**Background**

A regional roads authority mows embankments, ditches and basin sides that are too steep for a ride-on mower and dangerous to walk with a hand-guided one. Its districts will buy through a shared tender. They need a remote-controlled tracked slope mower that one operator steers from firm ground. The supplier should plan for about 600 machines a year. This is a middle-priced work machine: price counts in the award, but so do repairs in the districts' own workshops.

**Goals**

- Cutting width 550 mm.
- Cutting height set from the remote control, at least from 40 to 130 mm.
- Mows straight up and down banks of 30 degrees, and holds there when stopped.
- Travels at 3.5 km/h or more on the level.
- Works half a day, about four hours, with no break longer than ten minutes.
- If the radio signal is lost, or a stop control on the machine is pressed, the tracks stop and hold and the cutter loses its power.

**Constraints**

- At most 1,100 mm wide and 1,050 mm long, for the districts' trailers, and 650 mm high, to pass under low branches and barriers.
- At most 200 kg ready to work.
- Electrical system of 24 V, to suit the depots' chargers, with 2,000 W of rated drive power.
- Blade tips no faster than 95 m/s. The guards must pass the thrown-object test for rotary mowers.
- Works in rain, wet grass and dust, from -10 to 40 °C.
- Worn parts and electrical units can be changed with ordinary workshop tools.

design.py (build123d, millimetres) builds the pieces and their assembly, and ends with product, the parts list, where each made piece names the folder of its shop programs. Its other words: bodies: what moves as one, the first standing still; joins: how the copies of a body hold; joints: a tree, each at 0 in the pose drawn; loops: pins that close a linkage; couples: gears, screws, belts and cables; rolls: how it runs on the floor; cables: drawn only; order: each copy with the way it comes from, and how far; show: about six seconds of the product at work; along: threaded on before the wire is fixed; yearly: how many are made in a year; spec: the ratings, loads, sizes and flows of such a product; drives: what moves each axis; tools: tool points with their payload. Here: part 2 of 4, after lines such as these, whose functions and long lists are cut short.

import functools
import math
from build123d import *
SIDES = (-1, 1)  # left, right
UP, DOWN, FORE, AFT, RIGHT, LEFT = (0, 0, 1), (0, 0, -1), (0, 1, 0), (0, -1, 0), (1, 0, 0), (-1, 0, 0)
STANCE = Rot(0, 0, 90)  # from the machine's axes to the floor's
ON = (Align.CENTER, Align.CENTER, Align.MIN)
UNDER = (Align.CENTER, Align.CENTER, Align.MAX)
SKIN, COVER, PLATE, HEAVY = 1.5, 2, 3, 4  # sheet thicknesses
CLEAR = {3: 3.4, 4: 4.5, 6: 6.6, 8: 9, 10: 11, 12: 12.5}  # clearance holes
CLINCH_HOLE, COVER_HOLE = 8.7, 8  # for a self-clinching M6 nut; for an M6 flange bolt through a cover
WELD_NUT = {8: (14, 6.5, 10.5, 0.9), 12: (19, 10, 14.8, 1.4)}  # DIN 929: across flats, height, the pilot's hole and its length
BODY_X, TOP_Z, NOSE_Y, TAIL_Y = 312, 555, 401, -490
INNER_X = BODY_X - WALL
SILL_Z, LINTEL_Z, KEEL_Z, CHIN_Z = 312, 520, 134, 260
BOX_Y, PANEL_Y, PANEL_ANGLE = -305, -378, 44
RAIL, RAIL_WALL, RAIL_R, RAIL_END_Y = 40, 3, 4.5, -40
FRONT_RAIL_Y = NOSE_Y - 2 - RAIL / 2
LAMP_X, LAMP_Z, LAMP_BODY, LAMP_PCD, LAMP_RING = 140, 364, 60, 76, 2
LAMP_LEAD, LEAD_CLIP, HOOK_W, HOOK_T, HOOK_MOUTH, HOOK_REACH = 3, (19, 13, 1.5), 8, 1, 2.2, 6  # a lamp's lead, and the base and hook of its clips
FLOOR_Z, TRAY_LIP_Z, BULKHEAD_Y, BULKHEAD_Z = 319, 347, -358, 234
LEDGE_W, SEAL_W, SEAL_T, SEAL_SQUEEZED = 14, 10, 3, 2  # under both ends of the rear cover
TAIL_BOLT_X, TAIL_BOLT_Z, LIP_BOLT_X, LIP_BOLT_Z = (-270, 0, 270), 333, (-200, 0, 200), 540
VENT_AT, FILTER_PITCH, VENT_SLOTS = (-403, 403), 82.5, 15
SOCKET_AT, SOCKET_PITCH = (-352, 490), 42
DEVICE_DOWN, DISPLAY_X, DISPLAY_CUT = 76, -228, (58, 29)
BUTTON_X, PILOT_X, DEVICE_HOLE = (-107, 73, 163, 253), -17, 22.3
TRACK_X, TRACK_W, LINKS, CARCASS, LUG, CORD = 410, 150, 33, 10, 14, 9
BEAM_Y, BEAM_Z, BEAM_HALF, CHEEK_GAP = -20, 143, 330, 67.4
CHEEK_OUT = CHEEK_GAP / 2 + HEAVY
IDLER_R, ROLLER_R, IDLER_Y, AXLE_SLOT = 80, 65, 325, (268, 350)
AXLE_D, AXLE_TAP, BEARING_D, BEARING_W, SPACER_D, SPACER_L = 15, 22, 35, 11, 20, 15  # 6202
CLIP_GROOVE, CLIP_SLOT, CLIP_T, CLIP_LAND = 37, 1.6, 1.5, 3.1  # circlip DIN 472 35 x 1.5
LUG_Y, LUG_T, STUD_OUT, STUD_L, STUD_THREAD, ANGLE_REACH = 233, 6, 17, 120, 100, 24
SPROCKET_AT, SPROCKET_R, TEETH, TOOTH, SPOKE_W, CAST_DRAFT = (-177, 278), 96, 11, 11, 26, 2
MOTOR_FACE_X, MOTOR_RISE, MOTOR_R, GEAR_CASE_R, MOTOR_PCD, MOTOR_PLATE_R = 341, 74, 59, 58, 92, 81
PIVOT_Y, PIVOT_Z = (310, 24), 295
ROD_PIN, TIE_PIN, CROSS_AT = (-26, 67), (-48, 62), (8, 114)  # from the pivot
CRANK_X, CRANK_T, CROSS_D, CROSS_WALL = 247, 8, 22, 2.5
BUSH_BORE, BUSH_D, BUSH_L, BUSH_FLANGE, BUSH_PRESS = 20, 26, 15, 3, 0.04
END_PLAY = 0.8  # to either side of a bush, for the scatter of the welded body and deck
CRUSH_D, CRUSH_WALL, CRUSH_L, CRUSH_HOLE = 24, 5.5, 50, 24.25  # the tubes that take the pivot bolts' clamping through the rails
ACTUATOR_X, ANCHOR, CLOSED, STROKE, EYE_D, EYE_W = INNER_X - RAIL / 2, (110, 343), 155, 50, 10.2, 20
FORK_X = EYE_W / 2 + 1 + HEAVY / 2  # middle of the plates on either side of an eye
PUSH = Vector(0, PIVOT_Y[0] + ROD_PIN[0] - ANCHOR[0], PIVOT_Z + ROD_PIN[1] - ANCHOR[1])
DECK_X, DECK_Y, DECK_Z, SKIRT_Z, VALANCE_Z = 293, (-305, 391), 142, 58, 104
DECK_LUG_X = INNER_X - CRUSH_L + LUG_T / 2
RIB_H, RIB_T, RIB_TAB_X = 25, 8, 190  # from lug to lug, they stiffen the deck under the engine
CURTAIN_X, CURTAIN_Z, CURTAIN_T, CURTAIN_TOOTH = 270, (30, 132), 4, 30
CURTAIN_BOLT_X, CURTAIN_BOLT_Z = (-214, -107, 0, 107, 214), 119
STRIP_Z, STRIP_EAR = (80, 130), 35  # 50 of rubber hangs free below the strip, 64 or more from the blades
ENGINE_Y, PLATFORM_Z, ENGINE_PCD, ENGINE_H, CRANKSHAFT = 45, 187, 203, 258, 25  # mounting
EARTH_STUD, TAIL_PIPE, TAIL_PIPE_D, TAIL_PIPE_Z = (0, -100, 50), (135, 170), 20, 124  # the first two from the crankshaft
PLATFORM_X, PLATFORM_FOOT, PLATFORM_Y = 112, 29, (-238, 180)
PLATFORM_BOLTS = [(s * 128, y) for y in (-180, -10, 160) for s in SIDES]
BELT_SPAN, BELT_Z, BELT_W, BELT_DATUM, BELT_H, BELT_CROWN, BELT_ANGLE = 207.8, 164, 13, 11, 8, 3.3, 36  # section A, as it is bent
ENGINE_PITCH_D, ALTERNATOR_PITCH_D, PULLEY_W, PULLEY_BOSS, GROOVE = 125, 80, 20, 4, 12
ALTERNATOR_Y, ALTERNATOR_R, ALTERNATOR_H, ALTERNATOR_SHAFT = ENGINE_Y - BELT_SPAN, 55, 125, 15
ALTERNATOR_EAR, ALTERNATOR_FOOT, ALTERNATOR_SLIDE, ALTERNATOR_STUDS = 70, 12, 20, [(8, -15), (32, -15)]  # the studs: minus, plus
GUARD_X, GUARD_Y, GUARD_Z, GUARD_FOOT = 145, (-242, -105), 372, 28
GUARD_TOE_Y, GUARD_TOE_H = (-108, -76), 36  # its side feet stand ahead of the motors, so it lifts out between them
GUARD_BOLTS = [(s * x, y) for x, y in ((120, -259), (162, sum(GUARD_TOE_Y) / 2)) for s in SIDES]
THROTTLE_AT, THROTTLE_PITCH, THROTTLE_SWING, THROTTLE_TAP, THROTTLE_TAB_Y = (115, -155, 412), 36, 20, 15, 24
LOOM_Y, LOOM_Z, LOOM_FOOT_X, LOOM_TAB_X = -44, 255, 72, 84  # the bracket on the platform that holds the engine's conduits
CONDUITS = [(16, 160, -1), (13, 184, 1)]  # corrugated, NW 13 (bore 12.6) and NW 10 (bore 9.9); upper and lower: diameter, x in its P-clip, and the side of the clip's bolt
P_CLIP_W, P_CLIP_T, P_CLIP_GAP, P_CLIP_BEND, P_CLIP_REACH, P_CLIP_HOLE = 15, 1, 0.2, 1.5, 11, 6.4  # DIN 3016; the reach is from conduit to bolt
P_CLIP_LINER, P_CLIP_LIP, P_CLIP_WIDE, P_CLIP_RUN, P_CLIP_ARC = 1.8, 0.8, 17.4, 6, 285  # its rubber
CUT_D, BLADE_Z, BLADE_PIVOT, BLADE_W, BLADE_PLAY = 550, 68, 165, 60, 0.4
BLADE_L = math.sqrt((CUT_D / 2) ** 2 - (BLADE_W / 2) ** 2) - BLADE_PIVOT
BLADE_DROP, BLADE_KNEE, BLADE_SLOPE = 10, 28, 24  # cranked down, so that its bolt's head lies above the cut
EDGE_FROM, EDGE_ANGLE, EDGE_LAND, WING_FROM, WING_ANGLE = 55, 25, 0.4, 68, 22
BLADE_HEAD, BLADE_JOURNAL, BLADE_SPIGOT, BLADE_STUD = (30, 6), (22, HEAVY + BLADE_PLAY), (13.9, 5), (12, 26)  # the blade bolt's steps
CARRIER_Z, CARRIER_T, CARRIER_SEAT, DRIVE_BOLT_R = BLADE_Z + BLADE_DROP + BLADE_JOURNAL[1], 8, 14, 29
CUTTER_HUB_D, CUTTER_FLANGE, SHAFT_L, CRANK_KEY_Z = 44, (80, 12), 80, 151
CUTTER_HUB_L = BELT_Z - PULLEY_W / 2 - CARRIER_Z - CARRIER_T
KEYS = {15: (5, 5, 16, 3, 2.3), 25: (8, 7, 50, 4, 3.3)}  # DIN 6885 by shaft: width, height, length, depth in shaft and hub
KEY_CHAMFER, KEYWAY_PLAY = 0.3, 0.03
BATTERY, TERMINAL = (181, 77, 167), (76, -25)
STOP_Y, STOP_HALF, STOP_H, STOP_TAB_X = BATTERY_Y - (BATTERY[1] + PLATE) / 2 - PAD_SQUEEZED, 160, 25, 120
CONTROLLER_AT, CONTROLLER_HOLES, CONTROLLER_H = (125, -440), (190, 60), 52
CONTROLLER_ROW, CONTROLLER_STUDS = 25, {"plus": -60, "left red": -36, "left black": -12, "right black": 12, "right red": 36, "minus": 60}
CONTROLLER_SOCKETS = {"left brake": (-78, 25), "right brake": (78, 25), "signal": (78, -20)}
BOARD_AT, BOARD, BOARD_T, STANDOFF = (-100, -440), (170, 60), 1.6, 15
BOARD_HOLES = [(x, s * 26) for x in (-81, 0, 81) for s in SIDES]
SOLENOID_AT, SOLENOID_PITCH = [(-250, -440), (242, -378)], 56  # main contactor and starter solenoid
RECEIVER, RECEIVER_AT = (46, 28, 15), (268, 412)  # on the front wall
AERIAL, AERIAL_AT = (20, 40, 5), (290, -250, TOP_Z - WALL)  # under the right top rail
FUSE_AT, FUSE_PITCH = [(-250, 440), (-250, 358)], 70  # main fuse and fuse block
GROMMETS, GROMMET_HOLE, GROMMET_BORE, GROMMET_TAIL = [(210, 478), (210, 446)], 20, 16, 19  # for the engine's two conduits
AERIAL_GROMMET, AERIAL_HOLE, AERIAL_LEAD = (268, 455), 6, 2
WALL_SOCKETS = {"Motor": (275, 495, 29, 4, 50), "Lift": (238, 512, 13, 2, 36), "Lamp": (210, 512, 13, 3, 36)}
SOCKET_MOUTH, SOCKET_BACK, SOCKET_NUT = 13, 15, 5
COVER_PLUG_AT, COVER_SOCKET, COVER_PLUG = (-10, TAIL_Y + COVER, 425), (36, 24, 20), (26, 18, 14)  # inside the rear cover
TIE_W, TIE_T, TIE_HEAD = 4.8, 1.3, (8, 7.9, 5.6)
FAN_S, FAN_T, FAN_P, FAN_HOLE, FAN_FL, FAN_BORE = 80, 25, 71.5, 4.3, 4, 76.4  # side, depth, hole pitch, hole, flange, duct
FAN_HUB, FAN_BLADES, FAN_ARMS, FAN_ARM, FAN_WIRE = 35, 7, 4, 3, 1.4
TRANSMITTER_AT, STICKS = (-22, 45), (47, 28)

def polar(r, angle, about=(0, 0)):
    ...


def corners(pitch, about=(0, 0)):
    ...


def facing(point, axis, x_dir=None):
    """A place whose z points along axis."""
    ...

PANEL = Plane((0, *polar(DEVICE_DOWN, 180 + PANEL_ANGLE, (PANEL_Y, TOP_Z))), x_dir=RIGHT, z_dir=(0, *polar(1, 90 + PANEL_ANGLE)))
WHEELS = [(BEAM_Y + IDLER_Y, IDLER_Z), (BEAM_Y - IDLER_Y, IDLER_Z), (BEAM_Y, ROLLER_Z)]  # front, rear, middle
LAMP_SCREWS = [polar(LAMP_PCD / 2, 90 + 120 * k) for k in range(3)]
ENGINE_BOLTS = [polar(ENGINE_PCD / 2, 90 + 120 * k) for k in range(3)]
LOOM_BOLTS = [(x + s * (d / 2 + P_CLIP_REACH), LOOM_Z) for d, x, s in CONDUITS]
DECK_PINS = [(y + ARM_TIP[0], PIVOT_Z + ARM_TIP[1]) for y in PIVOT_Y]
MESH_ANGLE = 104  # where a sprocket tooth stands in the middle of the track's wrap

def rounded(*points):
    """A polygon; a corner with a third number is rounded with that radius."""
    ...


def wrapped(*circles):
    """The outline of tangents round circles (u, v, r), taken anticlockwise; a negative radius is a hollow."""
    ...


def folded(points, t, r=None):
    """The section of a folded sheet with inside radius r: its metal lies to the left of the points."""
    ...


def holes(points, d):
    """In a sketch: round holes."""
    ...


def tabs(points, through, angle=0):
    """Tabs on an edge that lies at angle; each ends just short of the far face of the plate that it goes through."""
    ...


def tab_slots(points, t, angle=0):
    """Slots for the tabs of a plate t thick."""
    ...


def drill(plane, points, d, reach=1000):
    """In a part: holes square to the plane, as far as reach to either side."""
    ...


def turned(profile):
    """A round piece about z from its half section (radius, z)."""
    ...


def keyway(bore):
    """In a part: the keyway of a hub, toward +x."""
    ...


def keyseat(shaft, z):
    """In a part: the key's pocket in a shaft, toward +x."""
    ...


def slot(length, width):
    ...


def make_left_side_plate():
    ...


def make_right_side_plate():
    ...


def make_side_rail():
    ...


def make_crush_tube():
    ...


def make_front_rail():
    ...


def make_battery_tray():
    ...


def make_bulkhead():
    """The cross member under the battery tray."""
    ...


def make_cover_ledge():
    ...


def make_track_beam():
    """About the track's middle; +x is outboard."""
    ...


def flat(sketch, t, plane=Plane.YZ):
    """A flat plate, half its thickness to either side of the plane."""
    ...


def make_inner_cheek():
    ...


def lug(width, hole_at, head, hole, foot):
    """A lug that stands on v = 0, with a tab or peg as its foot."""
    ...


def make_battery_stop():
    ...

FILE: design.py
def make_actuator_housing():
    """About the rear pin, which lies along x; the rod points along +z, the motor lies toward +y."""
    with BuildPart() as housing:
        extrude(Plane.XY.offset(16) * wrapped((0, 0, 20), (0, 38, 20)), amount=28)
        fillet(housing.edges().group_by(Axis.Z)[0], 4)
        extrude(Plane.YZ * rounded((-10, -10, 9), (10, -10, 9), (10, 17), (-10, 17)), amount=EYE_W / 2, both=True)
        with BuildSketch(Plane.XY.offset(44)):
            RectangleRounded(32, 36, 11)
        extrude(amount=CLOSED - 44 - 20)
        with Locations((0, 0, CLOSED - 20)):
            Cylinder(15, 4, align=ON)  # wiper
        with Locations((0, 38, 44)):
            Cylinder(18.5, 76, align=ON)
        fillet(housing.edges().filter_by(GeomType.CIRCLE).filter_by(lambda e: abs(e.radius - 18.5) < 0.01).group_by(Axis.Z)[-1], 3)
        with Locations((0, 38, 44)):
            Cylinder(19.3, 12, align=ON)  # the motor's collar
        with Locations(*[(s * 15.5, 19, 44) for s in SIDES]):
            Cylinder(3, 3, align=ON)  # the gear case's screws
        drill(Plane.YZ, [(0, 0)], EYE_D)
        with Locations((0, 0, 42)):
            Cylinder(EYE_W / 2 + 0.1, CLOSED, align=ON, mode=Mode.SUBTRACT)
    return housing.part


def make_actuator_rod():
    """About the front pin."""
    with BuildPart() as ram:
        with Locations((0, 0, 11)):
            Cylinder(EYE_W / 2, CLOSED + 11 - 42, align=UNDER)
        chamfer(ram.edges().group_by(Axis.Z)[-1], 2)
        drill(Plane.YZ, [(0, 0)], EYE_D)
    return ram.part


# ---------------------------------------------------------------- deck and cutter

def make_deck():
    back, front, inset = *DECK_Y, 3 * PLATE
    with BuildPart() as deck:
        skirts = folded([(DECK_X, SKIRT_Z), (DECK_X, DECK_Z), (-DECK_X, DECK_Z), (-DECK_X, SKIRT_Z)], PLATE)
        extrude(Plane.XZ.offset(-back - inset) * skirts, amount=front - back - 2 * inset, dir=FORE)
        chamfer(deck.edges().filter_by(Axis.X).group_by(Axis.Z)[0], 8)
        extrude(Plane.YZ * folded([(front, VALANCE_Z), (front, DECK_Z), (back, DECK_Z), (back, VALANCE_Z)], PLATE), amount=DECK_X - inset, both=True)
        with BuildSketch(Plane.XY.offset(DECK_Z)):
            add(tab_slots([(s * DECK_LUG_X, y) for s in SIDES for y, _ in DECK_PINS], LUG_T, 90))
            add(tab_slots([(s * RIB_TAB_X, y) for s in SIDES for y, _ in DECK_PINS], RIB_T))
        extrude(amount=PLATE, dir=DOWN, mode=Mode.SUBTRACT)
        drill(Plane.XY, [(0, ENGINE_Y)], CRANKSHAFT + 3 * BELT_W)  # with the cutter off, the belt passes round the shaft's end
        drill(Plane.XY, [(TAIL_PIPE[0], ENGINE_Y + TAIL_PIPE[1])], TAIL_PIPE_D + 12)
        drill(Plane.XY, PLATFORM_BOLTS, CLEAR[8])
        drill(Plane.XY, GUARD_BOLTS, CLINCH_HOLE)
        drill(Plane.XZ, [(x, CURTAIN_BOLT_Z) for x in CURTAIN_BOLT_X], CLEAR[6])
    return deck.part


def make_deck_lug():
    return flat(lug(56, DECK_PINS[0][1] - DECK_Z, 19, WELD_NUT[12][2], tabs([(0, 0)], PLATE)), LUG_T)


def make_deck_rib():
    x, top = DECK_X - PLATE, DECK_Z - PLATE
    with BuildSketch() as rib:
        add(rounded((-x, top - RIB_H), (x, top - RIB_H), (x, top - 4), (x - 4, top), (4 - x, top), (-x, top - 4)))
        add(tabs([(s * RIB_TAB_X, top) for s in SIDES], PLATE))
    return flat(rib.sketch, RIB_T, Plane.XZ)


def curtain_outline():
    """A strip with a fringe of teeth."""
    low, high = CURTAIN_Z
    teeth = [p for x in range(-CURTAIN_X, CURTAIN_X, CURTAIN_TOOTH) for p in ((x, low + CURTAIN_TOOTH), (x + 11, low), (x + CURTAIN_TOOTH - 11, low))]
    return teeth + [(CURTAIN_X, low + CURTAIN_TOOTH), (CURTAIN_X, high), (-CURTAIN_X, high)]


def make_curtain():
    with BuildSketch() as curtain:
        add(rounded(*curtain_outline()))
        holes([(x, CURTAIN_BOLT_Z) for x in CURTAIN_BOLT_X], CLEAR[6])
    return flat(curtain.sketch, CURTAIN_T, Plane.XZ)


def make_curtain_strip():
    """It clamps the curtain and keeps it from folding into the blades; its ears shut the corners, down to the skirts' edge."""
    x, (low, high) = DECK_X - PLATE - 0.5, STRIP_Z
    half = [(x - STRIP_EAR - 15, low, 8), (x - STRIP_EAR, SKIRT_Z, 8), (x, SKIRT_Z, 2), (x, high, 3)]
    with BuildSketch() as strip:
        add(rounded(*half, *[(-u, v, r) for u, v, r in half[::-1]]))
        holes([(u, CURTAIN_BOLT_Z) for u in CURTAIN_BOLT_X], CLEAR[6])
    return flat(strip.sketch, PLATE, Plane.XZ)


def make_engine_platform():
    x, foot, under = PLATFORM_X - HEAVY, PLATFORM_X + PLATFORM_FOOT, PLATFORM_Z - HEAVY
    with BuildPart() as platform:
        section = folded([(-foot, DECK_Z), (-x, DECK_Z), (-x, under), (x, under), (x, DECK_Z), (foot, DECK_Z)], HEAVY)
        extrude(Plane.XZ.offset(-PLATFORM_Y[0]) * section, amount=PLATFORM_Y[1] - PLATFORM_Y[0], dir=FORE)
        drill(Plane.XY, PLATFORM_BOLTS, WELD_NUT[8][2])
        drill(Plane.XY, [(u, ENGINE_Y + v) for u, v in ENGINE_BOLTS], CLEAR[8])
        drill(Plane.XY, [(0, ENGINE_Y)], 60.5)  # pilots the engine's spigot
        drill(Plane.XY, [(0, ALTERNATOR_Y)], ALTERNATOR_PITCH_D + 10)  # the alternator lifts out with its pulley
        with BuildSketch(), Locations(*[(s * ALTERNATOR_EAR, ALTERNATOR_Y) for s in SIDES]):  # it slides on the square necks of its bolts
            SlotCenterToCenter(2 * ALTERNATOR_SLIDE + 8, 8.5, rotation=90)
        extrude(amount=PLATFORM_Z, mode=Mode.SUBTRACT)
        extrude(Plane.XY.offset(PLATFORM_Z) * tab_slots([(LOOM_TAB_X, LOOM_Y)], HEAVY), amount=HEAVY, dir=DOWN, mode=Mode.SUBTRACT)
    return platform.part


def make_loom_bracket():
    """It stands on the platform's top and bears on its right wall."""
    inner, outer = LOOM_BOLTS[0][0] - P_CLIP_W, LOOM_BOLTS[1][0] + P_CLIP_REACH
    heel, low, high = DECK_Z + 5 * HEAVY, LOOM_Z - P_CLIP_REACH, LOOM_Z + P_CLIP_REACH
    with BuildSketch() as bracket:
        add(rounded((LOOM_FOOT_X, PLATFORM_Z), (PLATFORM_X, PLATFORM_Z), (PLATFORM_X, heel), (inner, heel, 5), (outer, low, 5), (outer, high, 5),
                    (inner, high, 5), (LOOM_FOOT_X, PLATFORM_Z + 2 * HEAVY, 5)))
        add(tabs([(LOOM_TAB_X, PLATFORM_Z)], HEAVY))
        holes(LOOM_BOLTS, CLEAR[6])
    return flat(bracket.sketch, HEAVY, Plane.XZ)


def make_alternator_cover():
    (back, front), (heel, toe), x, foot, inset = GUARD_Y, GUARD_TOE_Y, GUARD_X - COVER, GUARD_X + GUARD_FOOT, 3 * COVER
    with BuildPart() as cover:
        section = folded([(-foot, DECK_Z), (-x, DECK_Z), (-x, GUARD_Z - COVER), (x, GUARD_Z - COVER), (x, DECK_Z), (foot, DECK_Z)], COVER)
        extrude(Plane.XZ.offset(-back - inset) * section, amount=toe - back - inset, dir=FORE)
        side = rounded((back, DECK_Z + inset), (heel, DECK_Z + inset, COVER), (heel, DECK_Z), (toe, DECK_Z), (toe, DECK_Z + GUARD_TOE_H, 8),
                       (front, DECK_Z + GUARD_TOE_H, 8), (front, GUARD_Z), (back, GUARD_Z))
        extrude(Plane.YZ * side, amount=foot, both=True, mode=Mode.INTERSECT)
        rear = folded([(front, GUARD_Z), (back, GUARD_Z), (back, DECK_Z + COVER), (back - GUARD_FOOT, DECK_Z + COVER)], COVER)
        extrude(Plane.YZ * rear, amount=GUARD_X - inset, both=True)
        slots = tab_slots([(THROTTLE_AT[0] - PLATE / 2, THROTTLE_AT[1] + e * THROTTLE_TAB_Y) for e in SIDES], PLATE, 90)
        extrude(Plane.XY.offset(GUARD_Z) * slots, amount=COVER, dir=DOWN, mode=Mode.SUBTRACT)
        for plane, columns in ((Plane.YZ.shift_origin((0, (back + front) / 2, 0)), 6), (Plane.XZ.offset(-back), 12)):
            with BuildSketch(plane), Locations((0, 272)), GridLocations(15, 62, columns, 2):
                SlotOverall(48, 6, rotation=90)
            extrude(amount=foot if columns == 6 else COVER, both=True, mode=Mode.SUBTRACT)
        drill(Plane.YZ.offset(GUARD_X), [(back + 32, GUARD_Z - 24)], 20, 5)  # sight hole beside the alternator's terminals
        drill(Plane.XY, GUARD_BOLTS, CLEAR[6])
    return cover.part


def make_throttle_bracket():
    height = THROTTLE_AT[2] - GUARD_Z
    with BuildSketch() as bracket:
        add(rounded((-42, 0), (42, 0), (42, height + 28, 12), (-42, height + 28, 12)))
        add(tabs([(e * THROTTLE_TAB_Y, 0) for e in SIDES], COVER))
        with Locations((0, height)):
            SlotCenterToCenter(THROTTLE_PITCH + 10, CLEAR[6], mode=Mode.SUBTRACT)
    return flat(bracket.sketch, PLATE)


def pulley_groove(pitch_d):
    """ISO 4183, section A: radius of the rim, and half widths of the groove at the rim and at its floor."""
    lean = math.tan(math.radians((34 if pitch_d <= 118 else 38) / 2))
    mouth = BELT_DATUM / 2 + BELT_CROWN * lean
    return pitch_d / 2 + BELT_CROWN, mouth, mouth - GROOVE * lean


def pulley(pitch_d, bore):
    (r, mouth, floor), half, boss = pulley_groove(pitch_d), PULLEY_W / 2, bore / 2 + 10
    with BuildPart() as piece:
        add(turned([(bore / 2, -half), (r - 0.5, -half), (r, 0.5 - half), (r, -mouth), (r - GROOVE, -floor), (r - GROOVE, floor), (r, mouth), (r, half - 0.5),
                    (r - 0.5, half), (boss, half), (boss, half + PULLEY_BOSS), (bore / 2, half + PULLEY_BOSS)]))
        keyway(bore)
    return piece.part


def make_engine_pulley():
    return pulley(ENGINE_PITCH_D, CRANKSHAFT)


def make_alternator_pulley():
    return pulley(ALTERNATOR_PITCH_D, ALTERNATOR_SHAFT)


def make_belt():
    path = wrapped((0, 0, ENGINE_PITCH_D / 2), (0, -BELT_SPAN, ALTERNATOR_PITCH_D / 2)).wire()
    top, low = (BELT_DATUM / 2 + out * math.tan(math.radians(BELT_ANGLE / 2)) for out in (BELT_CROWN, BELT_CROWN - BELT_H))
    p, way = path.position_at(0), path.tangent_at(0)
    out = way.rotate(Axis.Z, 90) * math.copysign(1, way.rotate(Axis.Z, 90).dot(p - Vector(0, -BELT_SPAN / 2)))
    section = rounded((BELT_CROWN, -top), (BELT_CROWN, top), (BELT_CROWN - BELT_H, low), (BELT_CROWN - BELT_H, -low))
    with BuildPart() as belt:
        sweep(Plane(p, x_dir=out, z_dir=way) * section, path)
    return belt.part


def make_cutter_hub():
    (flange, thick), r = CUTTER_FLANGE, CUTTER_HUB_D / 2
    with BuildPart() as hub:
        add(turned([(CRANKSHAFT / 2, 0), (flange / 2 - 0.5, 0), (flange / 2, 0.5), (flange / 2, thick), (r, thick, 1), (r, CUTTER_HUB_L - 0.5),
                    (r - 0.5, CUTTER_HUB_L), (CRANKSHAFT / 2, CUTTER_HUB_L)]))
        keyway(CRANKSHAFT)
        drill(Plane.XY, [(0, s * DRIVE_BOLT_R) for s in SIDES], 8)
    return hub.part


def make_blade_carrier():
    with BuildSketch() as carrier:
        add(wrapped((-BLADE_PIVOT, 0, 28), (0, 0, 50), (BLADE_PIVOT, 0, 28), (0, 0, 50)))
        holes([(0, 0)], 10.2)
        holes([(0, s * DRIVE_BOLT_R) for s in SIDES], 8.4)
        holes([(s * BLADE_PIVOT, 0) for s in SIDES], CARRIER_SEAT)
    return flat(carrier.sketch, CARRIER_T, Plane.XY)


def blade_blank():
    """About its pivot, with the edge at z = 0: it leads with -y, and the wing behind the edge lifts the grass."""
    half, notch, foot = BLADE_W / 2, WING_FROM - 2 * HEAVY, BLADE_KNEE + BLADE_DROP / math.tan(math.radians(BLADE_SLOPE))
    with BuildPart() as blade:
        extrude(Plane.XZ * folded([(-25, BLADE_DROP), (BLADE_KNEE, BLADE_DROP), (foot, 0), (BLADE_L, 0)], HEAVY, 2 * HEAVY), amount=half, both=True)
        plan = rounded((-25, -half, 24), (BLADE_L, -half), (BLADE_L, 0), (notch, 0, 6), (notch, half, 4), (-25, half, 24))
        extrude(plan, amount=BLADE_DROP + HEAVY, dir=UP, mode=Mode.INTERSECT)
        wing = folded([(-5, 0), (8, 0), polar(22, WING_ANGLE, (8, 0))], HEAVY, 2 * HEAVY)
        extrude(Plane.YZ.offset(WING_FROM) * wing, amount=BLADE_L - WING_FROM, dir=RIGHT)
        drill(Plane.XY, [(0, 0)], BLADE_JOURNAL[0] + BLADE_PLAY)
    return blade.part


def make_blade():
    y, rise = -BLADE_W / 2, math.tan(math.radians(EDGE_ANGLE))
    with BuildPart() as blade:
        add(blade_blank())
        extrude(Plane.YZ.offset(EDGE_FROM) * rounded((y, EDGE_LAND), (y + 10, EDGE_LAND + 10 * rise), (y, EDGE_LAND + 10 * rise)), amount=BLADE_L, dir=RIGHT, mode=Mode.SUBTRACT)
    return blade.part


def make_blade_bolt():
    """A stepped bolt: z = 0 is the shoulder that is drawn against the carrier; the blade swings on the journal under it."""
    (flats, head), (journal, under), (spigot, seat), (d, tip) = BLADE_HEAD, BLADE_JOURNAL, BLADE_SPIGOT, BLADE_STUD
    with BuildPart() as bolt:
        with BuildSketch(Plane.XY.offset(-under - head)):
            RegularPolygon(flats / 2, 6, major_radius=False)
        extrude(amount=head + under + tip)
        add(turned([(0, -under - head), (flats / 2 - 0.5, -under - head), (flats / 2 + 3.5, 4 - under - head), (flats / 2 + 3.5, -under), (journal / 2, -under), (journal / 2, 0),
                    (spigot / 2, 0), (spigot / 2, seat - 0.5), (spigot / 2 - 0.5, seat), (d / 2, seat), (d / 2, tip - 1.2), (d / 2 - 1.2, tip), (0, tip)]), mode=Mode.INTERSECT)
    return bolt.part


# ---------------------------------------------------------------- engine and alternator, each about its own shaft on the mounting face

SHROUD_Z = 150
SHROUD = [(-118, 52, 218), (-100, 92, 236), (-65, 120, 248), (-20, 134, 253), (30, 136, 253), (90, 130, 245), (160, 114, 226), (215, 98, 202), (248, 82, 180)]  # y, half width, top
FUEL_CAP, OIL_CAP = (-92, -103), (162, -5)


def shroud_height(x, y):
    (y0, w0, z0), (y1, w1, z1) = next(pair for pair in zip(SHROUD, SHROUD[1:]) if y <= pair[1][0])
    f = (y - y0) / (y1 - y0)
    return SHROUD_Z + (z0 + f * (z1 - z0) - SHROUD_Z) * (1 - abs(x / (w0 + f * (w1 - w0))) ** 3.5) ** (1 / 3.5)


def make_engine_shroud():
    """Fan shroud with its honeycomb inlets, the fuel tank behind it and the recoil starter's grip."""
    with BuildPart() as shroud:
        for y, half, top in SHROUD:
            arch = [polar(1, a) for a in (0, 4, 18, 45, 72, 86, 90, 94, 108, 135, 162, 176, 180)]
            points = [(half * math.copysign(abs(c) ** (2 / 3.5), c) * (abs(c) > 1e-9), SHROUD_Z + (top - SHROUD_Z) * abs(s) ** (2 / 3.5) * (s > 1e-9)) for c, s in arch]
            with BuildSketch(Plane.XZ.offset(-y)):
                with BuildLine():
                    Spline(points)
                    Line(points[-1], points[0])
                make_face()
        loft()
        extrude(Plane.XY.offset(225) * wrapped((0, -62, 34), (0, 20, 48)), amount=ENGINE_H - 225)  # crown
        with Locations((0, 20, ENGINE_H)):
            Cylinder(43, 3, mode=Mode.SUBTRACT)
            Cylinder(41, 3, align=UNDER)
        with Locations((0, -58, ENGINE_H)), GridLocations(1, 13, 1, 5):
            Box(28, 7, 8, mode=Mode.SUBTRACT)
        with Locations((0, 90, ENGINE_H)), GridLocations(24, 10, 3, 3):
            Box(16, 4, 40, mode=Mode.SUBTRACT)
        with BuildSketch(Plane((0, 20, ENGINE_H))):  # curved slots on both sides of the crown
            for r in (56, 66):
                for start in (205, 305):
                    SlotArc(CenterArc((0, 0), r, start, 30, mode=Mode.PRIVATE), 5)
        extrude(amount=14, dir=DOWN, mode=Mode.SUBTRACT)
        cells = [(58 + 12.5 * (i + j % 2 / 2), -32 + 10.8 * j) for i in range(5) for j in range(17)]
        cells = [(x, y) for x, y in cells if x < 112 - 0.002 * (y - 30) ** 2 and x > 52 + 0.01 * min(y - 30, 0) ** 2]
        with BuildSketch(mode=Mode.PRIVATE) as cell:
            RegularPolygon(5.4, 6, rotation=30)
        extrude([(Pos(s * x, y, shroud_height(x, y) - 8) * cell.sketch).face() for x, y in cells for s in SIDES], amount=25, dir=UP, mode=Mode.SUBTRACT)
        with BuildPart() as tank:
            extrude(Plane.XY.offset(128) * rounded((-138, -141, 48), (138, -141, 48), (138, -45, 10), (-138, -45, 10)), amount=76, dir=UP)
            fillet(tank.edges().group_by(Axis.Z)[-1], 9)
        with Locations((*FUEL_CAP, 195)):
            Cylinder(23, 36, align=ON)
        with Locations((*FUEL_CAP, 229)):
            Cylinder(31, 26, align=ON)
            with PolarLocations(33, 12):
                Cylinder(4, 26, align=ON, mode=Mode.SUBTRACT)
        extrude(Plane(origin=(98, -84, 190)) * Rot(0, 0, 45) * slot(34, 24), amount=50)
        extrude(Plane(origin=(98, -84, 238)) * Rot(0, 0, 45) * slot(84, 22), amount=18)
    return shroud.part

def make_engine_block():
    with BuildPart() as engine:
        Cylinder(ENGINE_PCD / 2 + 9, 20, align=ON)
        Cylinder(30, HEAVY + 1, align=UNDER)
        Cylinder(88, 112, align=ON)
        extrude(Plane.XY.offset(100) * rounded((-90, -44, 10), (90, -44, 10), (70, 215, 20), (-70, 215, 20)), amount=SHROUD_Z - 100, dir=UP)
        with Locations((0, 150, 70)):
            Box(76, 150, 76)
            with GridLocations(1, 11, 1, 10):
                Box(112, 4, 92)  # cooling fins
        extrude(Plane.XZ.offset(-222) * rounded((-42, 32, 18), (42, 32, 18), (42, 116, 18), (-42, 116, 18)), amount=24, dir=FORE)  # valve cover
        with Locations((-108, 10, 45)):
            Cylinder(29, 100, align=ON)  # starter motor
        with Locations((OIL_CAP[0] - 45, OIL_CAP[1], 40)):
            Box(100, 22, 22)
        with Locations((*OIL_CAP, 29)):
            Cylinder(13, 116, align=ON)  # oil filler
        with Locations(facing(EARTH_STUD, FORE)):
            Cylinder(4, 16, align=ON)
        drill(Plane.XY, ENGINE_BOLTS, 8, 18)
        drill(Plane.XY, [(0, 0)], 30.1, 40)
    return engine.part


def make_oil_cap():
    with BuildPart() as cap:
        with Locations((*OIL_CAP, 145)):
            Cylinder(22, 14, align=ON)
            fillet(cap.edges().group_by(Axis.Z)[-1], 4)
            Box(8, 40, 24, align=ON)
    return cap.part


def make_silencer():
    with BuildPart() as silencer:
        extrude(Plane.YZ.offset(95) * rounded((85, 35, 25), (215, 35, 25), (215, 140, 25), (85, 140, 25)), amount=75, dir=RIGHT)
        fillet(silencer.edges().group_by(Axis.X)[-1], 10)
        with Locations(facing((56, 150, 70), RIGHT)):
            Cylinder(14, 40, align=ON)
        with Locations((*TAIL_PIPE, TAIL_PIPE_Z - PLATFORM_Z)):  # it blows down through the deck, into the cutter's draught
            Cylinder(TAIL_PIPE_D / 2, PLATFORM_Z + 40 - TAIL_PIPE_Z, align=ON)
            Cylinder(TAIL_PIPE_D / 2 - 1, PLATFORM_Z + 40 - TAIL_PIPE_Z, align=ON, mode=Mode.SUBTRACT)
    return silencer.part


def make_air_cleaner():
    with BuildPart() as cleaner:
        extrude(Plane.YZ.offset(-100) * rounded((75, 40, 15), (210, 40, 15), (210, 140, 15), (75, 140, 15)), amount=60, dir=LEFT)
        fillet(cleaner.edges().group_by(Axis.X)[0], 10)
        with Locations(facing((-56, 150, 70), LEFT)):
            Cylinder(19, 45, align=ON)  # carburettor
    return cleaner.part


def make_crankshaft():
    shoulder = BELT_Z + PULLEY_W / 2 + PULLEY_BOSS - PLATFORM_Z
    with BuildPart() as shaft:
        add(turned([(0, 40), (0, 30 - SHAFT_L), (5, 30 - SHAFT_L), (5, -SHAFT_L), (CRANKSHAFT / 2 - 1, -SHAFT_L), (CRANKSHAFT / 2 - 0.01, 1 - SHAFT_L),
                    (CRANKSHAFT / 2 - 0.01, shoulder), (15, shoulder), (15, 40)]))
        keyseat(CRANKSHAFT, CRANK_KEY_Z - PLATFORM_Z)
    return shaft.part


def make_alternator():
    ears = [(s * ALTERNATOR_EAR, 0) for s in SIDES]
    with BuildPart() as alternator:
        extrude(wrapped((*ears[0], 12), (0, 0, ALTERNATOR_R), (*ears[1], 12), (0, 0, ALTERNATOR_R)), amount=ALTERNATOR_FOOT, dir=UP)
        Cylinder(ALTERNATOR_R, ALTERNATOR_H, align=ON)
        fillet(alternator.edges().group_by(Axis.Z)[-1], 8)
        with Locations((0, 0, 70)), PolarLocations(ALTERNATOR_R, 18):
            Box(6, 7, 70, mode=Mode.SUBTRACT)
        with Locations((20, -15, ALTERNATOR_H)):
            Box(40, 26, 10, align=ON)  # regulator
        with Locations(*[(*p, ALTERNATOR_H) for p in ALTERNATOR_STUDS]):
            Cylinder(3, 20, align=ON)
        drill(Plane.XY, ears, CLEAR[8])
        drill(Plane.XY, ears, 12, 2)  # room for the bolts' square necks
        drill(Plane.XY, [(0, 0)], 20.1, 30)
    return alternator.part


def make_alternator_shaft():
    shoulder, end = BELT_Z + PULLEY_W / 2 + PULLEY_BOSS - PLATFORM_Z, BELT_Z - PULLEY_W / 2 + 1 - PLATFORM_Z
    with BuildPart() as shaft:
        add(turned([(0, 30), (0, end + 18), (3, end + 18), (3, end), (ALTERNATOR_SHAFT / 2 - 0.01, end), (ALTERNATOR_SHAFT / 2 - 0.01, shoulder), (10, shoulder), (10, 30)]))
        keyseat(ALTERNATOR_SHAFT, BELT_Z + 2 - PLATFORM_Z)
    return shaft.part


def make_throttle():
    """About the lever's axis, on the bracket's face; y is up."""
    with BuildPart() as throttle:
        Cylinder(36, 30, align=ON)
        fillet(throttle.edges().group_by(Axis.Z)[-1], 6)
        with Locations((0, 0, 30)):
            Cylinder(4.5, 3, mode=Mode.SUBTRACT)
            Cylinder(3.5, 2, align=UNDER)  # the pivot's screw
        with Locations((34, 8, 16)):
            Box(22, 16, 16)  # the cable's socket
        with BuildSketch(Plane.XY.offset(12)):
            Circle(8.1)
            add(wrapped((0, 0, 4), (*polar(45, 90 - THROTTLE_SWING), 4), (*polar(45, 90 + THROTTLE_SWING + 30), 4)))
        extrude(amount=5.2, mode=Mode.SUBTRACT)
        drill(Plane.XY, [(s * THROTTLE_PITCH / 2, 0) for s in SIDES], 6, THROTTLE_TAP)
    return throttle.part


def make_throttle_lever():
    grip = polar(72, 120)
    with BuildPart() as lever:
        with BuildSketch(Plane.XY.offset(12.1)):
            Circle(8)
            add(wrapped((0, 0, 4), (*grip, 4)))
        extrude(amount=5)
        with Locations((*grip, 6)):
            Cylinder(9, 56)
        fillet(lever.edges().group_by(Axis.Z)[0] + lever.edges().group_by(Axis.Z)[-1], 3)
    return lever.part


# ---------------------------------------------------------------- electrics

def make_battery():
    with BuildPart() as battery:
        Box(*BATTERY, align=ON)
        fillet(battery.edges().filter_by(Axis.Z), 4)
        with Locations(*[(s * TERMINAL[0], TERMINAL[1], BATTERY[2]) for s in SIDES]):
            Cylinder(6, 6, align=ON)
    return battery.part


def make_controller():
    with BuildPart() as controller:
        Box(CONTROLLER_HOLES[0] + 12, CONTROLLER_HOLES[1] + 14, 3, align=ON)
        Box(CONTROLLER_HOLES[0] - 16, CONTROLLER_HOLES[1] + 14, CONTROLLER_H, align=ON)
        with Locations((-10, -12, CONTROLLER_H)), GridLocations(1, 9, 1, 5):
            Box(CONTROLLER_HOLES[0] - 36, 5, 28, mode=Mode.SUBTRACT)
        with Locations(*[(x, CONTROLLER_ROW, CONTROLLER_H) for x in CONTROLLER_STUDS.values()]):
            Cylinder(5, 7, align=ON)
        for name, at in CONTROLLER_SOCKETS.items():  # keyed: two poles for a brake, four for the receiver's pulses
            length = 18 if name == "signal" else 11
            with Locations((*at, CONTROLLER_H)):
                Box(9, length, 7, align=ON)
                Box(6, length - 3, 7, align=ON, mode=Mode.SUBTRACT)
                with Locations((2.5, 0)):
                    Box(1.5, 1.5, 7, align=ON)
        drill(Plane.XY, corners(CONTROLLER_HOLES), CLEAR[4])
    return controller.part


def make_relay_board():
    with BuildPart() as board:
        Box(*BOARD, BOARD_T, align=ON)
        drill(Plane.XY, BOARD_HOLES, 3.2)
    return board.part


def make_receiver():
    with BuildPart() as receiver:
        Box(*RECEIVER, align=ON)
        fillet(receiver.edges().filter_by(Axis.Z), 3)
    return receiver.part


def make_aerial():
    with BuildPart() as aerial:
        Box(*AERIAL, align=UNDER)
        fillet(aerial.edges().filter_by(Axis.Z), 3)
    return aerial.part


def make_solenoid():
    with BuildPart() as solenoid:
        extrude(slot(SOLENOID_PITCH + 14, 24), amount=2, dir=UP)
        Cylinder(20, 44, align=ON)
        with Locations((0, 0, 44)):
            Box(44, 40, 14, align=ON)
            with GridLocations(26, 1, 2, 1):
                Cylinder(3, 30, align=ON)
        drill(Plane.XY, [(s * SOLENOID_PITCH / 2, 0) for s in SIDES], CLEAR[4])
    return solenoid.part


def make_fuse_holder(studs, pitch):
    with BuildPart() as fuse:
        Box(FUSE_PITCH + 12, 24, 3, align=ON)
        Box(FUSE_PITCH - 14, 24, 20, align=ON)
        with GridLocations(pitch, 1, studs, 1):
            Cylinder(3, 28, align=ON)
        drill(Plane.XY, [(s * FUSE_PITCH / 2, 0) for s in SIDES], CLEAR[4])
    return fuse.part


def make_fan_frame():
    with BuildPart() as frame:
        with BuildSketch(Plane.XY, Plane.XY.offset(FAN_T - FAN_FL)):
            RectangleRounded(FAN_S, FAN_S, (FAN_S - FAN_P) * 0.42)
        extrude(amount=FAN_FL)
        with Locations((0, 0, FAN_T / 2)):
            Cylinder(FAN_S / 2 - 0.2, FAN_T)
            Cylinder(FAN_BORE / 2, FAN_T, mode=Mode.SUBTRACT)
        with Locations((0, 0, FAN_ARM / 2)):
            Cylinder(FAN_HUB / 2, FAN_ARM)  # motor's base, with the circuit board inside
        reach = (FAN_BORE + 1 - FAN_HUB) / 2 + 1
        for k in range(FAN_ARMS):
            with Locations(Location((0, 0, 0), (0, 0, 360 / FAN_ARMS * k - 90)) * Location((FAN_HUB / 2 - 1 + reach / 2, 0, FAN_ARM / 2))):
                Box(reach, 2 * FAN_WIRE + 1.4, FAN_ARM)
        with Locations(*[(x, y, FAN_T / 2) for x in (-FAN_P / 2, FAN_P / 2) for y in (-FAN_P / 2, FAN_P / 2)]):
            Cylinder(FAN_HOLE / 2, FAN_T, mode=Mode.SUBTRACT)
        with Locations((0, -FAN_HUB / 2 + 1 - FAN_S / 2, FAN_WIRE / 2)):
            Box(2 * FAN_WIRE + 0.1, FAN_S, FAN_WIRE + 0.1, mode=Mode.SUBTRACT)  # the leads' channel, out through the flange
    return frame.part


def make_fan_rotor():
    low, high = FAN_ARM + 0.4, FAN_T - 0.5
    tall, tip = high - low - 0.8, FAN_BORE / 2 - 0.012 * FAN_S - 0.1
    with BuildPart() as blade:
        for r, lean in ((FAN_HUB / 2 - 0.6, 48), (tip + 2, 28)):
            c, s = math.cos(math.radians(lean)), math.sin(math.radians(lean))
            half = tall / s / 2 * 0.94
            with BuildSketch(Plane((r, 0, (low + high) / 2), (0, c, s), (1, 0, 0))):
                with BuildLine():
                    ThreePointArc((-half, 0), (0, half * 0.14 + 0.5 + FAN_S / 150), (half, 0))
                    ThreePointArc((half, 0), (0, half * 0.14), (-half, 0))
                make_face()
        loft()
        with Locations((0, 0, (low + high) / 2)):
            Cylinder(tip, high - low, mode=Mode.INTERSECT)
    with BuildPart() as rotor:
        with Locations((0, 0, (low + high) / 2)):
            Cylinder(FAN_HUB / 2, high - low)
        fillet(rotor.edges().group_by(Axis.Z)[-1], FAN_HUB * 0.04)
        for k in range(FAN_BLADES):
            add(blade.part.rotate(Axis.Z, 360 / FAN_BLADES * k))
    return rotor.part


def make_filter():
    with BuildPart() as grille:
        with BuildSketch():
            RectangleRounded(92, 92, 3)
            holes(corners(FILTER_PITCH), CLEAR[4])
        extrude(amount=4)
        with Locations((0, 0, 4)):
            Box(76, 76, 3, mode=Mode.SUBTRACT)
        with GridLocations(1, 4.4, 1, 17):
            Box(74, 2.2, 10, mode=Mode.SUBTRACT)
    return grille.part


def make_socket():
    with BuildPart() as socket:
        extrude(wrapped((-SOCKET_PITCH / 2, 0, 5.5), (0, 0, 16), (SOCKET_PITCH / 2, 0, 5.5), (0, 0, 16)), amount=3, dir=UP)
        with BuildSketch():
            RectangleRounded(33, 26, 4)
        extrude(amount=9)  # the cap
        with Locations(facing((0, 15, 6), RIGHT)):
            Cylinder(3.5, 30)
        with Locations((0, -13, 6)):
            Cylinder(4.5, 3, align=ON)  # its thumb lip
        Box(28, 21, 24, align=UNDER)
        drill(Plane.XY, [(s * SOCKET_PITCH / 2, 0) for s in SIDES], CLEAR[3])
    return socket.part


def make_display():
    w, h = DISPLAY_CUT
    with BuildPart() as display:
        with BuildSketch():
            RectangleRounded(w + 5, h + 5, 2)
        extrude(amount=2.5)
        with Locations((0, 2, 2.5)):
            Box(w - 14, h - 12, 1.2, mode=Mode.SUBTRACT)
        with Locations((0, 3 - h / 2, 2.5)), GridLocations(26, 1, 2, 1):
            Cylinder(2, 0.8, align=ON)  # its two keys
        Box(w - 0.4, h - 0.4, 22, align=UNDER)
        for s in SIDES:  # a springy catch at either end
            extrude(Plane.XZ * rounded((s * (w / 2 - 1), -COVER), (s * (w / 2 + 0.6), -COVER), (s * (w / 2 - 1), -COVER - 9)), amount=4, both=True)
            with Locations((s * (w / 2 - 2.2), 0, -1)):
                Box(1.6, 10, 18, align=UNDER, mode=Mode.SUBTRACT)
    return display.part


def make_push_button():
    with BuildPart() as button:
        add(turned([(0, -30), (9, -30), (9, -16), (11, -16), (11, 0), (12.5, 0), (12.5, 1), (11, 2.2), (8.8, 2.2), (8.8, 1.2), (8.5, 1.2), (8.5, 2.5), (0, 2.5)]))
        with Locations((0, 0, -30)), GridLocations(5.5, 1, 3, 1):
            Box(0.5, 2.8, 7, align=UNDER)
    return button.part


def make_pilot_lamp():
    return turned([(0, -42), (10, -42), (10, -18), (11, -18), (11, 0), (14.5, 0), (14.5, 4, 0.8), (13.5, 4), (13.5, 12, 3), (0, 14)])


def ring_nut(d, across, height):
    with BuildPart() as ring:
        with BuildSketch():
            RegularPolygon(across / 2, 6, major_radius=False)
            Circle(d / 2, mode=Mode.SUBTRACT)
        extrude(amount=height)
    return ring.part


def make_headlamp():
    with BuildPart() as lamp:
        add(turned([(0, -20), (LAMP_BODY / 2, -20, 2), (LAMP_BODY / 2, 0), (44, 0), (42, 15, 4), (31, 15), (31, 12), (33, 12), (33, 9), (0, 9)]))
        with Locations((0, 0, -20)), GridLocations(7, 1, 7, 1):
            Box(3.5, LAMP_BODY, 8, align=ON, mode=Mode.SUBTRACT)
        drill(Plane.XY, LAMP_SCREWS, 4, 8.5)
    return lamp.part


def make_headlamp_ring():
    with BuildPart() as backing:
        add(ring(LAMP_BODY + 0.5, LAMP_PCD + 10, LAMP_RING))
        drill(Plane.XY, LAMP_SCREWS, CLEAR[4])
    return backing.part


def make_headlamp_lens():
    with BuildPart() as lens:
        with BuildSketch(Plane.XZ):
            with BuildLine():
                Polyline((0, 24), (0, 9), (33, 9), (33, 12), (31, 12), (31, 14))
                TangentArc((0, 24), (31, 14), tangent=(1, 0))
            make_face()
        revolve(axis=Axis.Z)
    return lens.part


def make_grommet():
    """Pushed in from the front, until its conical lip springs out behind the wall; a cable tie squeezes its tail onto the cables."""
    r, bore, tail = GROMMET_HOLE / 2, GROMMET_BORE / 2, GROMMET_TAIL / 2
    return turned([(bore, 2.5, 0.8), (r + 3, 2.5, 1.5), (r + 3, 0), (r, 0), (r, -PLATE), (r + 0.7, -PLATE), (tail, -PLATE - 5),
                   (tail, -PLATE - 15), (bore, -PLATE - 15)])


def make_aerial_grommet():
    r, bore = AERIAL_HOLE / 2, AERIAL_LEAD / 2
    return turned([(bore, 1.5), (r + 2, 1.5, 0.8), (r + 2, 0), (r, 0), (r, -PLATE), (r + 0.6, -PLATE), (bore + 1, -PLATE - 6), (bore, -PLATE - 6)])


def make_wall_socket(d, poles):
    """On the wall's front face: a key and the poles in its mouth, the plug's thread round it, and its nut's thread behind the wall."""
    r = d / 2
    with BuildPart() as socket:
        add(turned([(0, -SOCKET_BACK), (r, -SOCKET_BACK), (r, 0), (r + 3, 0), (r + 3, 3), (r, 3), (r, SOCKET_MOUTH), (r - 1.3, SOCKET_MOUTH), (r - 1.6, SOCKET_MOUTH - 0.5), (r - 1.6, 4), (0, 4)]))
        with Locations((0, r - 1.8, 4)):
            Box(1.5, 1.5, SOCKET_MOUTH - 5, align=ON)
        with Locations((0, 0, 4)), PolarLocations(d / 5.5, poles, 30):
            Cylinder(d / 15, 12, mode=Mode.SUBTRACT)
    return socket.part


def make_wall_plug(d, length):
    """With its coupling ring and its cable gland."""
    r = d / 2
    with BuildPart() as plug:
        add(turned([(0, 4.2), (r - 2.2, 4.2), (r - 1.7, 4.7), (r - 1.7, SOCKET_MOUTH), (r, SOCKET_MOUTH), (r, 5), (r + 3, 5), (r + 3, 19, 1), (r, 19),
                    (r, length - 10), (0.7 * r, length - 10), (0.7 * r, length, 1), (0, length)]))
        with Locations((0, r - 1.8, 4)):
            Box(1.8, 1.9, SOCKET_MOUTH - 4.5, align=ON, mode=Mode.SUBTRACT)
    return plug.part


def make_cover_socket():
    """On its self-adhesive foot; the plug comes from +x, and a rib keys it."""
    with BuildPart() as socket:
        Box(*COVER_SOCKET, align=ON)
        with Locations((COVER_SOCKET[0] / 2, 0, COVER_SOCKET[2] / 2)):
            Box(COVER_PLUG[0], COVER_PLUG[1] + 0.2, COVER_PLUG[2] + 0.2, mode=Mode.SUBTRACT)
            with Locations((0, 4, COVER_PLUG[2] / 2)):
                Box(COVER_PLUG[0], 2.2, 3, mode=Mode.SUBTRACT)
    return socket.part


def make_cover_plug():
    with BuildPart() as plug, Locations((COVER_SOCKET[0] / 2, 0, COVER_SOCKET[2] / 2)):
        Box(*COVER_PLUG)
        with Locations((0, 4, COVER_PLUG[2] / 2)):
            Box(COVER_PLUG[0], 2, 2.6)
    return plug.part


def make_engine_plug():
    """A latched pair of housings in the ignition lead, which runs along x."""
    with BuildPart() as plug:
        Box(26, 22, 14, align=(Align.MIN, Align.CENTER, Align.CENTER))
        Box(20, 16, 10, align=(Align.MAX, Align.CENTER, Align.CENTER))
        with Locations((2, 0, 7)):
            Box(16, 6, 2, align=ON)  # latch
    return plug.part


def make_transmitter():
    """Its top, with the handle and the aerial's cap, is toward +y."""
    with BuildPart() as case:
        extrude(rounded((-80, -62, 22), (80, -62, 22), (88, 78, 26), (-88, 78, 26)), amount=44, dir=UP)
        fillet(case.edges().group_by(Axis.Z)[-1] + case.edges().group_by(Axis.Z)[0], 8)
        with Locations((0, -28, 44)):
            Box(72, 34, 3, mode=Mode.SUBTRACT)  # screen
        with Locations(*[(s * STICKS[0], STICKS[1], 44) for s in SIDES]):
            Cylinder(29, 3, align=ON)  # the sticks' bezels
            Cylinder(26, 8, mode=Mode.SUBTRACT)
        with Locations(*[(s * 66, 64, 40) for s in SIDES]):
            Cylinder(2, 20, align=ON)  # switches
        with Locations(*[(s * 13, 60, 40) for s in SIDES]):
            Cylinder(5, 16, align=ON)  # knobs
        cap = Plane(facing((0, 77, 24), FORE))
        extrude(cap * slot(66, 20), amount=7)
        extrude(cap.offset(5.5) * slot(48, 12), amount=2, mode=Mode.SUBTRACT)
        with BuildLine(Plane.XY.offset(10), mode=Mode.PRIVATE) as handle:
            FilletPolyline((-45, 70), (-45, 108), (45, 108), (45, 70), radius=8)
        sweep(Plane(facing((-45, 70, 10), FORE)) * rounded((-2, -2, 1.9), (2, -2, 1.9), (2, 2, 1.9), (-2, 2, 1.9)), handle.line)
        with Locations(*[(s * 58, -28, 40) for s in SIDES]), GridLocations(1, 14, 1, 3):
            Cylinder(4.5, 6, align=ON)
    return case.part


def make_stick():
    return turned([(0, 0), (26, 0), (26, 4), (21, 4), (19, 2), (10, 2), (2, 7), (2, 14), (4, 14), (4, 28), (0, 28)])


# ---------------------------------------------------------------- standard parts

HEX = {4: (7, 2.8, 3.2, 5), 6: (10, 4, 5.2, 7), 8: (13, 5.3, 6.8, 9.2), 10: (16, 6.4, 8.4, 11.4), 12: (18, 7.5, 10.8, 14.4)}  # across flats; heights of head, nut, lock nut
FLANGE_HEAD = {6: (14.2, 6.6), 12: (26.6, 11.5)}  # DIN 6921: diameter, height
FLANGE_NUT = {6: (14.2, 8), 8: (17.9, 9.4), 12: (26, 16.1)}  # DIN 6926: diameter, height


def hexagon(flats, height):
    edge = flats * 0.062
    with BuildPart() as head:
        with BuildSketch():
            RegularPolygon(flats / 2, 6, major_radius=False)
        extrude(amount=height)
        add(turned([(0, 0), (flats / 2 - 0.01, 0), (flats * 0.58, edge), (flats * 0.58, height - edge), (flats / 2 - 0.01, height), (0, height)]), mode=Mode.INTERSECT)
    return head.part


@functools.cache
def make_bolt(d, length, flange=False):
    with BuildPart() as bolt:
        add(hexagon(HEX[d][0], FLANGE_HEAD[d][1] if flange else HEX[d][1]))
        add(turned([(0, -length), (d / 2 - 0.6, -length), (d / 2, 0.6 - length), (d / 2, 0), (0, 0)]))
        if flange:
            r = FLANGE_HEAD[d][0] / 2
            add(turned([(0, 0), (r, 0), (r, 1.1), (HEX[d][0] / 2 - 0.2, 2.2), (0, 2.2)]))
    return bolt.part


@functools.cache
def make_nut(d, lock=True):
    flats, _, height, locked = HEX[d]
    with BuildPart() as nut:
        add(hexagon(flats, height))
        if lock:
            with Locations((0, 0, height)):
                Cone(flats * 0.47, flats * 0.4, locked - height, align=ON)
        Hole(d / 2)
    return nut.part


@functools.cache
def make_flange_nut(d):
    (flange, height), flats = FLANGE_NUT[d], HEX[d][0]
    with BuildPart() as nut:
        add(hexagon(flats, d))
        add(turned([(0, 0), (flange / 2, 0), (flange / 2, 0.15 * d), (flats / 2 - 0.2, 0.28 * d), (0, 0.28 * d)]))
        with Locations((0, 0, d)):
            Cone(flats * 0.47, flats * 0.4, height - d, align=ON)
        Hole(d / 2)
    return nut.part


def make_weld_nut(d):
    flats, height, hole, pilot = WELD_NUT[d]
    with BuildPart() as nut:
        add(ring_nut(d, flats, height))
        Cylinder(hole / 2 - 0.05, pilot, align=UNDER)
        Hole(d / 2)
    return nut.part


def make_carriage_bolt():
    """DIN 603 M8 x 30."""
    with BuildPart() as bolt:
        add(turned([(0, -30), (3.25, -30), (4, -29.25), (4, -8), (3.6, -8), (3.6, 0), (10, 0), (10, 0.5), (5, 4.5, 12), (0, 4.5)]))
        Box(8, 8, 5, align=UNDER)
    return bolt.part


@functools.cache
def make_screw(d, length):
    head, height = {3: (5.6, 2.4), 4: (8, 3.1)}[d]
    with BuildPart() as screw:
        add(turned([(0, -length), (d * 0.38, -length), (d / 2, d * 0.12 - length), (d / 2, 0), (head / 2, 0), (head / 2, height * 0.45), (head * 0.3, height), (0, height)]))
        with Locations((0, 0, height)), PolarLocations(0, 2, 0, 180):
            Box(d, d / 5, height, mode=Mode.SUBTRACT)
    return screw.part


def ring(bore, outside, height):
    with BuildPart() as piece:
        Cylinder(outside / 2, height, align=ON)
        Hole(bore / 2)
    return piece.part


def make_clinch_nut():
    return turned([(3, -0.9), (CLINCH_HOLE / 2, -0.9), (CLINCH_HOLE / 2, 0), (5.5, 0), (5.5, 4), (3, 4)])


def make_circlip():
    r, gap, lug_r = CLIP_GROOVE / 2, 6.8, 2.7
    eyes = [polar(r - lug_r - 0.2, s * 22 - 90) for s in SIDES]
    with BuildPart() as clip:
        with BuildSketch():
            Circle(r)
            holes([(0, -0.7)], 2 * (r - 2.7))
            with Locations(*eyes):
                Circle(lug_r)
            Rectangle(gap, 2 * r, align=(Align.CENTER, Align.MAX), mode=Mode.SUBTRACT)
            holes(eyes, 2.5)
        extrude(amount=CLIP_T)
    return clip.part


def make_cable_tie():
    """Drawn round a grommet's tail, which lies along y."""
    r, (length, _, height) = GROMMET_TAIL / 2, TIE_HEAD
    with BuildPart() as tie:
        with Locations((-r - TIE_T / 2, 0, -r - height / 2)):
            Box(*TIE_HEAD)
            fillet(tie.edges().filter_by(Axis.Z), length / 5)
            fillet(tie.faces().sort_by(Axis.Z)[0].edges(), TIE_T / 3)
            Box(2 * TIE_T, TIE_W + 0.6, height, mode=Mode.SUBTRACT)
            Box(TIE_T, TIE_W, height)  # the tail, cut flush
        with BuildSketch(Plane.XZ):
            for reach, mode in ((r + TIE_T, Mode.ADD), (r, Mode.SUBTRACT)):
                Circle(reach, mode=mode)
                Rectangle(reach, reach, align=(Align.MAX, Align.MAX), mode=mode)
        extrude(amount=TIE_W / 2, both=True)
    return tie.part


def make_lead_clip():
    """Its self-adhesive back lies on z = 0, and the lead runs along y. The hook springs open toward +x."""
    r, base = LAMP_LEAD / 2, LEAD_CLIP[2]
    top = base + LAMP_LEAD
    with BuildPart() as clip:
        Box(*LEAD_CLIP, align=ON)
        fillet(clip.edges().filter_by(Axis.Z), base)
        with BuildSketch(Plane.XZ):
            add(folded([(-r, base), (-r, top), (LAMP_LEAD, top), (HOOK_REACH, base + HOOK_MOUTH), (HOOK_REACH + r, top)], HOOK_T))
        extrude(amount=HOOK_W / 2, both=True)
    return clip.part


def clip_axis(d):
    """How far a P-clip holds its conduit's axis off the face."""
    return d / 2 + P_CLIP_LINER + P_CLIP_T


def make_clip_band(d):
    """A P-clip, closed: its lower leg lies on z = 0, the conduit runs along y, and the bolt stands toward +x."""
    axis, bolt = clip_axis(d), d / 2 + P_CLIP_REACH
    r, bend, upper, end = axis - P_CLIP_T / 2, P_CLIP_BEND + P_CLIP_T / 2, 1.5 * P_CLIP_T + P_CLIP_GAP, bolt + P_CLIP_W / 2
    fall = math.degrees(math.asin((axis - upper - bend) / (r + bend)))
    knee = polar(r + bend, -fall, (0, axis))
    with BuildPart() as band:
        with BuildLine(Plane.XZ) as path:
            Line((end, P_CLIP_T / 2), (0, P_CLIP_T / 2))
            CenterArc((0, axis), r, -90, -270 - fall)
            CenterArc(knee, bend, 180 - fall, 90 + fall)
            Line((knee[0], upper), (end, upper))
        with BuildSketch(Plane((end, 0, P_CLIP_T / 2), x_dir=FORE, z_dir=LEFT)):
            Rectangle(P_CLIP_W, P_CLIP_T)
        sweep(path=path.line)
        drill(Plane.XY, [(bolt, 0)], P_CLIP_HOLE)
        fillet(band.edges().filter_by(Axis.Z).group_by(Axis.X)[-1], 0.4 * P_CLIP_W)
    return band.part


def make_clip_liner(d):
    """A rubber channel that grips the band's edges."""
    with BuildPart() as liner:
        with BuildSketch(Plane.YZ) as channel:
            with Locations((0, (P_CLIP_T + P_CLIP_LINER - P_CLIP_LIP) / 2)):
                Rectangle(P_CLIP_WIDE, P_CLIP_T + P_CLIP_LINER + P_CLIP_LIP)
            with Locations((0, P_CLIP_T / 2)):
                Rectangle(P_CLIP_W + 0.1, P_CLIP_T + 0.1, mode=Mode.SUBTRACT)
            Rectangle(P_CLIP_W - 4, 2 * P_CLIP_LIP, mode=Mode.SUBTRACT)
        extrude(amount=P_CLIP_RUN)
        revolve(channel.sketch, axis=Axis((0, 0, clip_axis(d)), FORE), revolution_arc=P_CLIP_ARC)
        split(bisect_by=Plane.XY)  # the bolt presses the lips flat on the bracket
    return liner.part


def make_key(shaft):
    width, height, length, *_ = KEYS[shaft]
    with BuildPart() as key:
        with BuildSketch():
            SlotOverall(length, width)
        extrude(amount=height)
        chamfer(key.faces().sort_by(Axis.Z)[0].edges() + key.faces().sort_by(Axis.Z)[-1].edges(), KEY_CHAMFER)
    return key.part


def make_standoff():
    with BuildPart() as standoff:
        add(ring_nut(3, 5.5, STANDOFF))
        Cylinder(2.5, STANDOFF - 7, align=ON)
        Cylinder(1.5, 6, align=UNDER)
    return standoff.part


if __name__ == "__main__":
    def sided(x, y=0, z=0):
        return [Pos(s * x, y, z) for s in SIDES]

    def turned_round(x, y=0, z=0):
        """Left and right, with the piece's +x outboard."""
        return [Pos(s * x, y, z) * Rot(0, 0, 90 - 90 * s) for s in SIDES]

    def across(x, points, out=1):
        """For each (y, z), left then right, with z outboard (or inboard)."""
        return [facing((s * x, y, z), (s * out, 0, 0), (0, s * out, 0)) for y, z in points for s in SIDES]

    def each(places, piece, z=0):
        return [STANCE * place * Pos(0, 0, z) * piece for place in places]

    flip = Rot(180, 0, 0)
    axles = across(TRACK_X, WHEELS)
    axle_ends = [facing((s * TRACK_X + e * CHEEK_OUT, y, z), (e, 0, 0), (0, 1 if y <= BEAM_Y else -1, 0)) for y, z in WHEELS for s in SIDES for e in SIDES]
    bearings = [place * Pos(0, 0, z) for place in axles for z in (-SPACER_L / 2 - BEARING_W, SPACER_L / 2)]
    studs = [place * facing((ANGLE_REACH, 0, STUD_OUT), RIGHT) for place in axle_ends[:8]]
    to_lug = IDLER_Y - LUG_Y - ANGLE_REACH
    motors = across(MOTOR_FACE_X, [SPROCKET_AT])
    sprockets = [facing((s * TRACK_X, *SPROCKET_AT), (s, 0, 0), (0, *polar(1, MESH_ANGLE))) for s in SIDES]
    pivots = [(y, PIVOT_Z) for y in PIVOT_Y]
    bushes = across(CRANK_X + CRANK_T / 2, pivots + DECK_PINS)
    sleeves = [place * Pos(0, 0, BUSH_FLANGE + END_PLAY) * flip for place in bushes]
    tie_pins = [(y + TIE_PIN[0], PIVOT_Z + TIE_PIN[1]) for y in PIVOT_Y]
    clevises = [facing((s * CRANK_X, *pin), way) for pin, way in zip(tie_pins, (AFT, FORE)) for s in SIDES]
    rod_pin = (PIVOT_Y[0] + ROD_PIN[0], PIVOT_Z + ROD_PIN[1])
    actuators = [facing((s * ACTUATOR_X, *ANCHOR), tuple(PUSH), LEFT) for s in SIDES]
    fork = ACTUATOR_X + FORK_X + HEAVY / 2
    engine, alternator = Pos(0, ENGINE_Y, PLATFORM_Z), Pos(0, ALTERNATOR_Y, PLATFORM_Z)
    blades = [Pos(0, ENGINE_Y, BLADE_Z) * Rot(0, 0, a) * Pos(BLADE_PIVOT, 0) for a in (0, 180)]
    valances = [(DECK_Y[0], -1), (DECK_Y[1], 1)]
    throttle = facing(THROTTLE_AT, RIGHT)
    clips = [facing((x, LOOM_Y - HEAVY / 2, LOOM_Z), AFT, (s, 0, 0)) for _, x, s in CONDUITS]
    clip_bolts = [facing((x, LOOM_Y + HEAVY / 2, z), FORE) for x, z in LOOM_BOLTS]
    left_wall, right_wall = (lambda at: across(BODY_X, [at])[0]), (lambda at: across(BODY_X, [at])[1])
    devices = [PANEL.location * Pos(x, 0) for x in (*BUTTON_X, PILOT_X)]
    lamps = [facing((s * LAMP_X, NOSE_Y, LAMP_Z), FORE, LEFT) for s in SIDES]
    in_box = lambda points, off=0: [facing((x, BOX_Y - PLATE - off, z), AFT) for x, z in points]
    cover_bolts = [facing((x, TAIL_Y, TAIL_BOLT_Z), AFT) for x in TAIL_BOLT_X] + [facing((x, BOX_Y + COVER, LIP_BOLT_Z), FORE) for x in LIP_BOLT_X]
    curtain_bolts = [facing((x, y, CURTAIN_BOLT_Z), (0, e, 0)) for y, e in valances for x in CURTAIN_BOLT_X]
    on_wall = lambda points: [facing((x, BOX_Y, z), FORE) for x, z in points]
    socket, plug = (lambda name: make_wall_socket(*WALL_SOCKETS[name][2:4])), (lambda name: make_wall_plug(*WALL_SOCKETS[name][2::2]))
    transmitter = Pos(*TRANSMITTER_AT, PLATFORM_Z + ENGINE_H) * Rot(0, 0, 180)
    m6, clinch = make_bolt(6, 12, True), make_clinch_nut()

    assembly = Compound(children=[
        STANCE * make_left_side_plate(),  # Left side plate-1
        STANCE * make_right_side_plate(),  # Right side plate-1
        *each(sided(INNER_X - RAIL / 2), make_side_rail()),  # Side rail
        *each(across(INNER_X - CRUSH_L, pivots), make_crush_tube()),  # Crush tube

        STANCE * Pos(0, FRONT_RAIL_Y, SILL_Z - RAIL / 2) * make_front_rail(),  # Front rail-1
        STANCE * make_battery_tray(),  # Battery tray-1
        STANCE * Pos(0, STOP_Y, FLOOR_Z) * make_battery_stop(),  # Battery stop-1
        *each(sided(INNER_X - LEDGE_W / 2), make_cover_ledge()),  # Cover ledge
        STANCE * Pos(0, BULKHEAD_Y) * make_bulkhead(),  # Bulkhead-1
        *each(turned_round(TRACK_X, BEAM_Y), make_track_beam()),  # Track beam
        *each(sided(TRACK_X - CHEEK_OUT + HEAVY / 2, BEAM_Y), make_inner_cheek()),  # Inner cheek
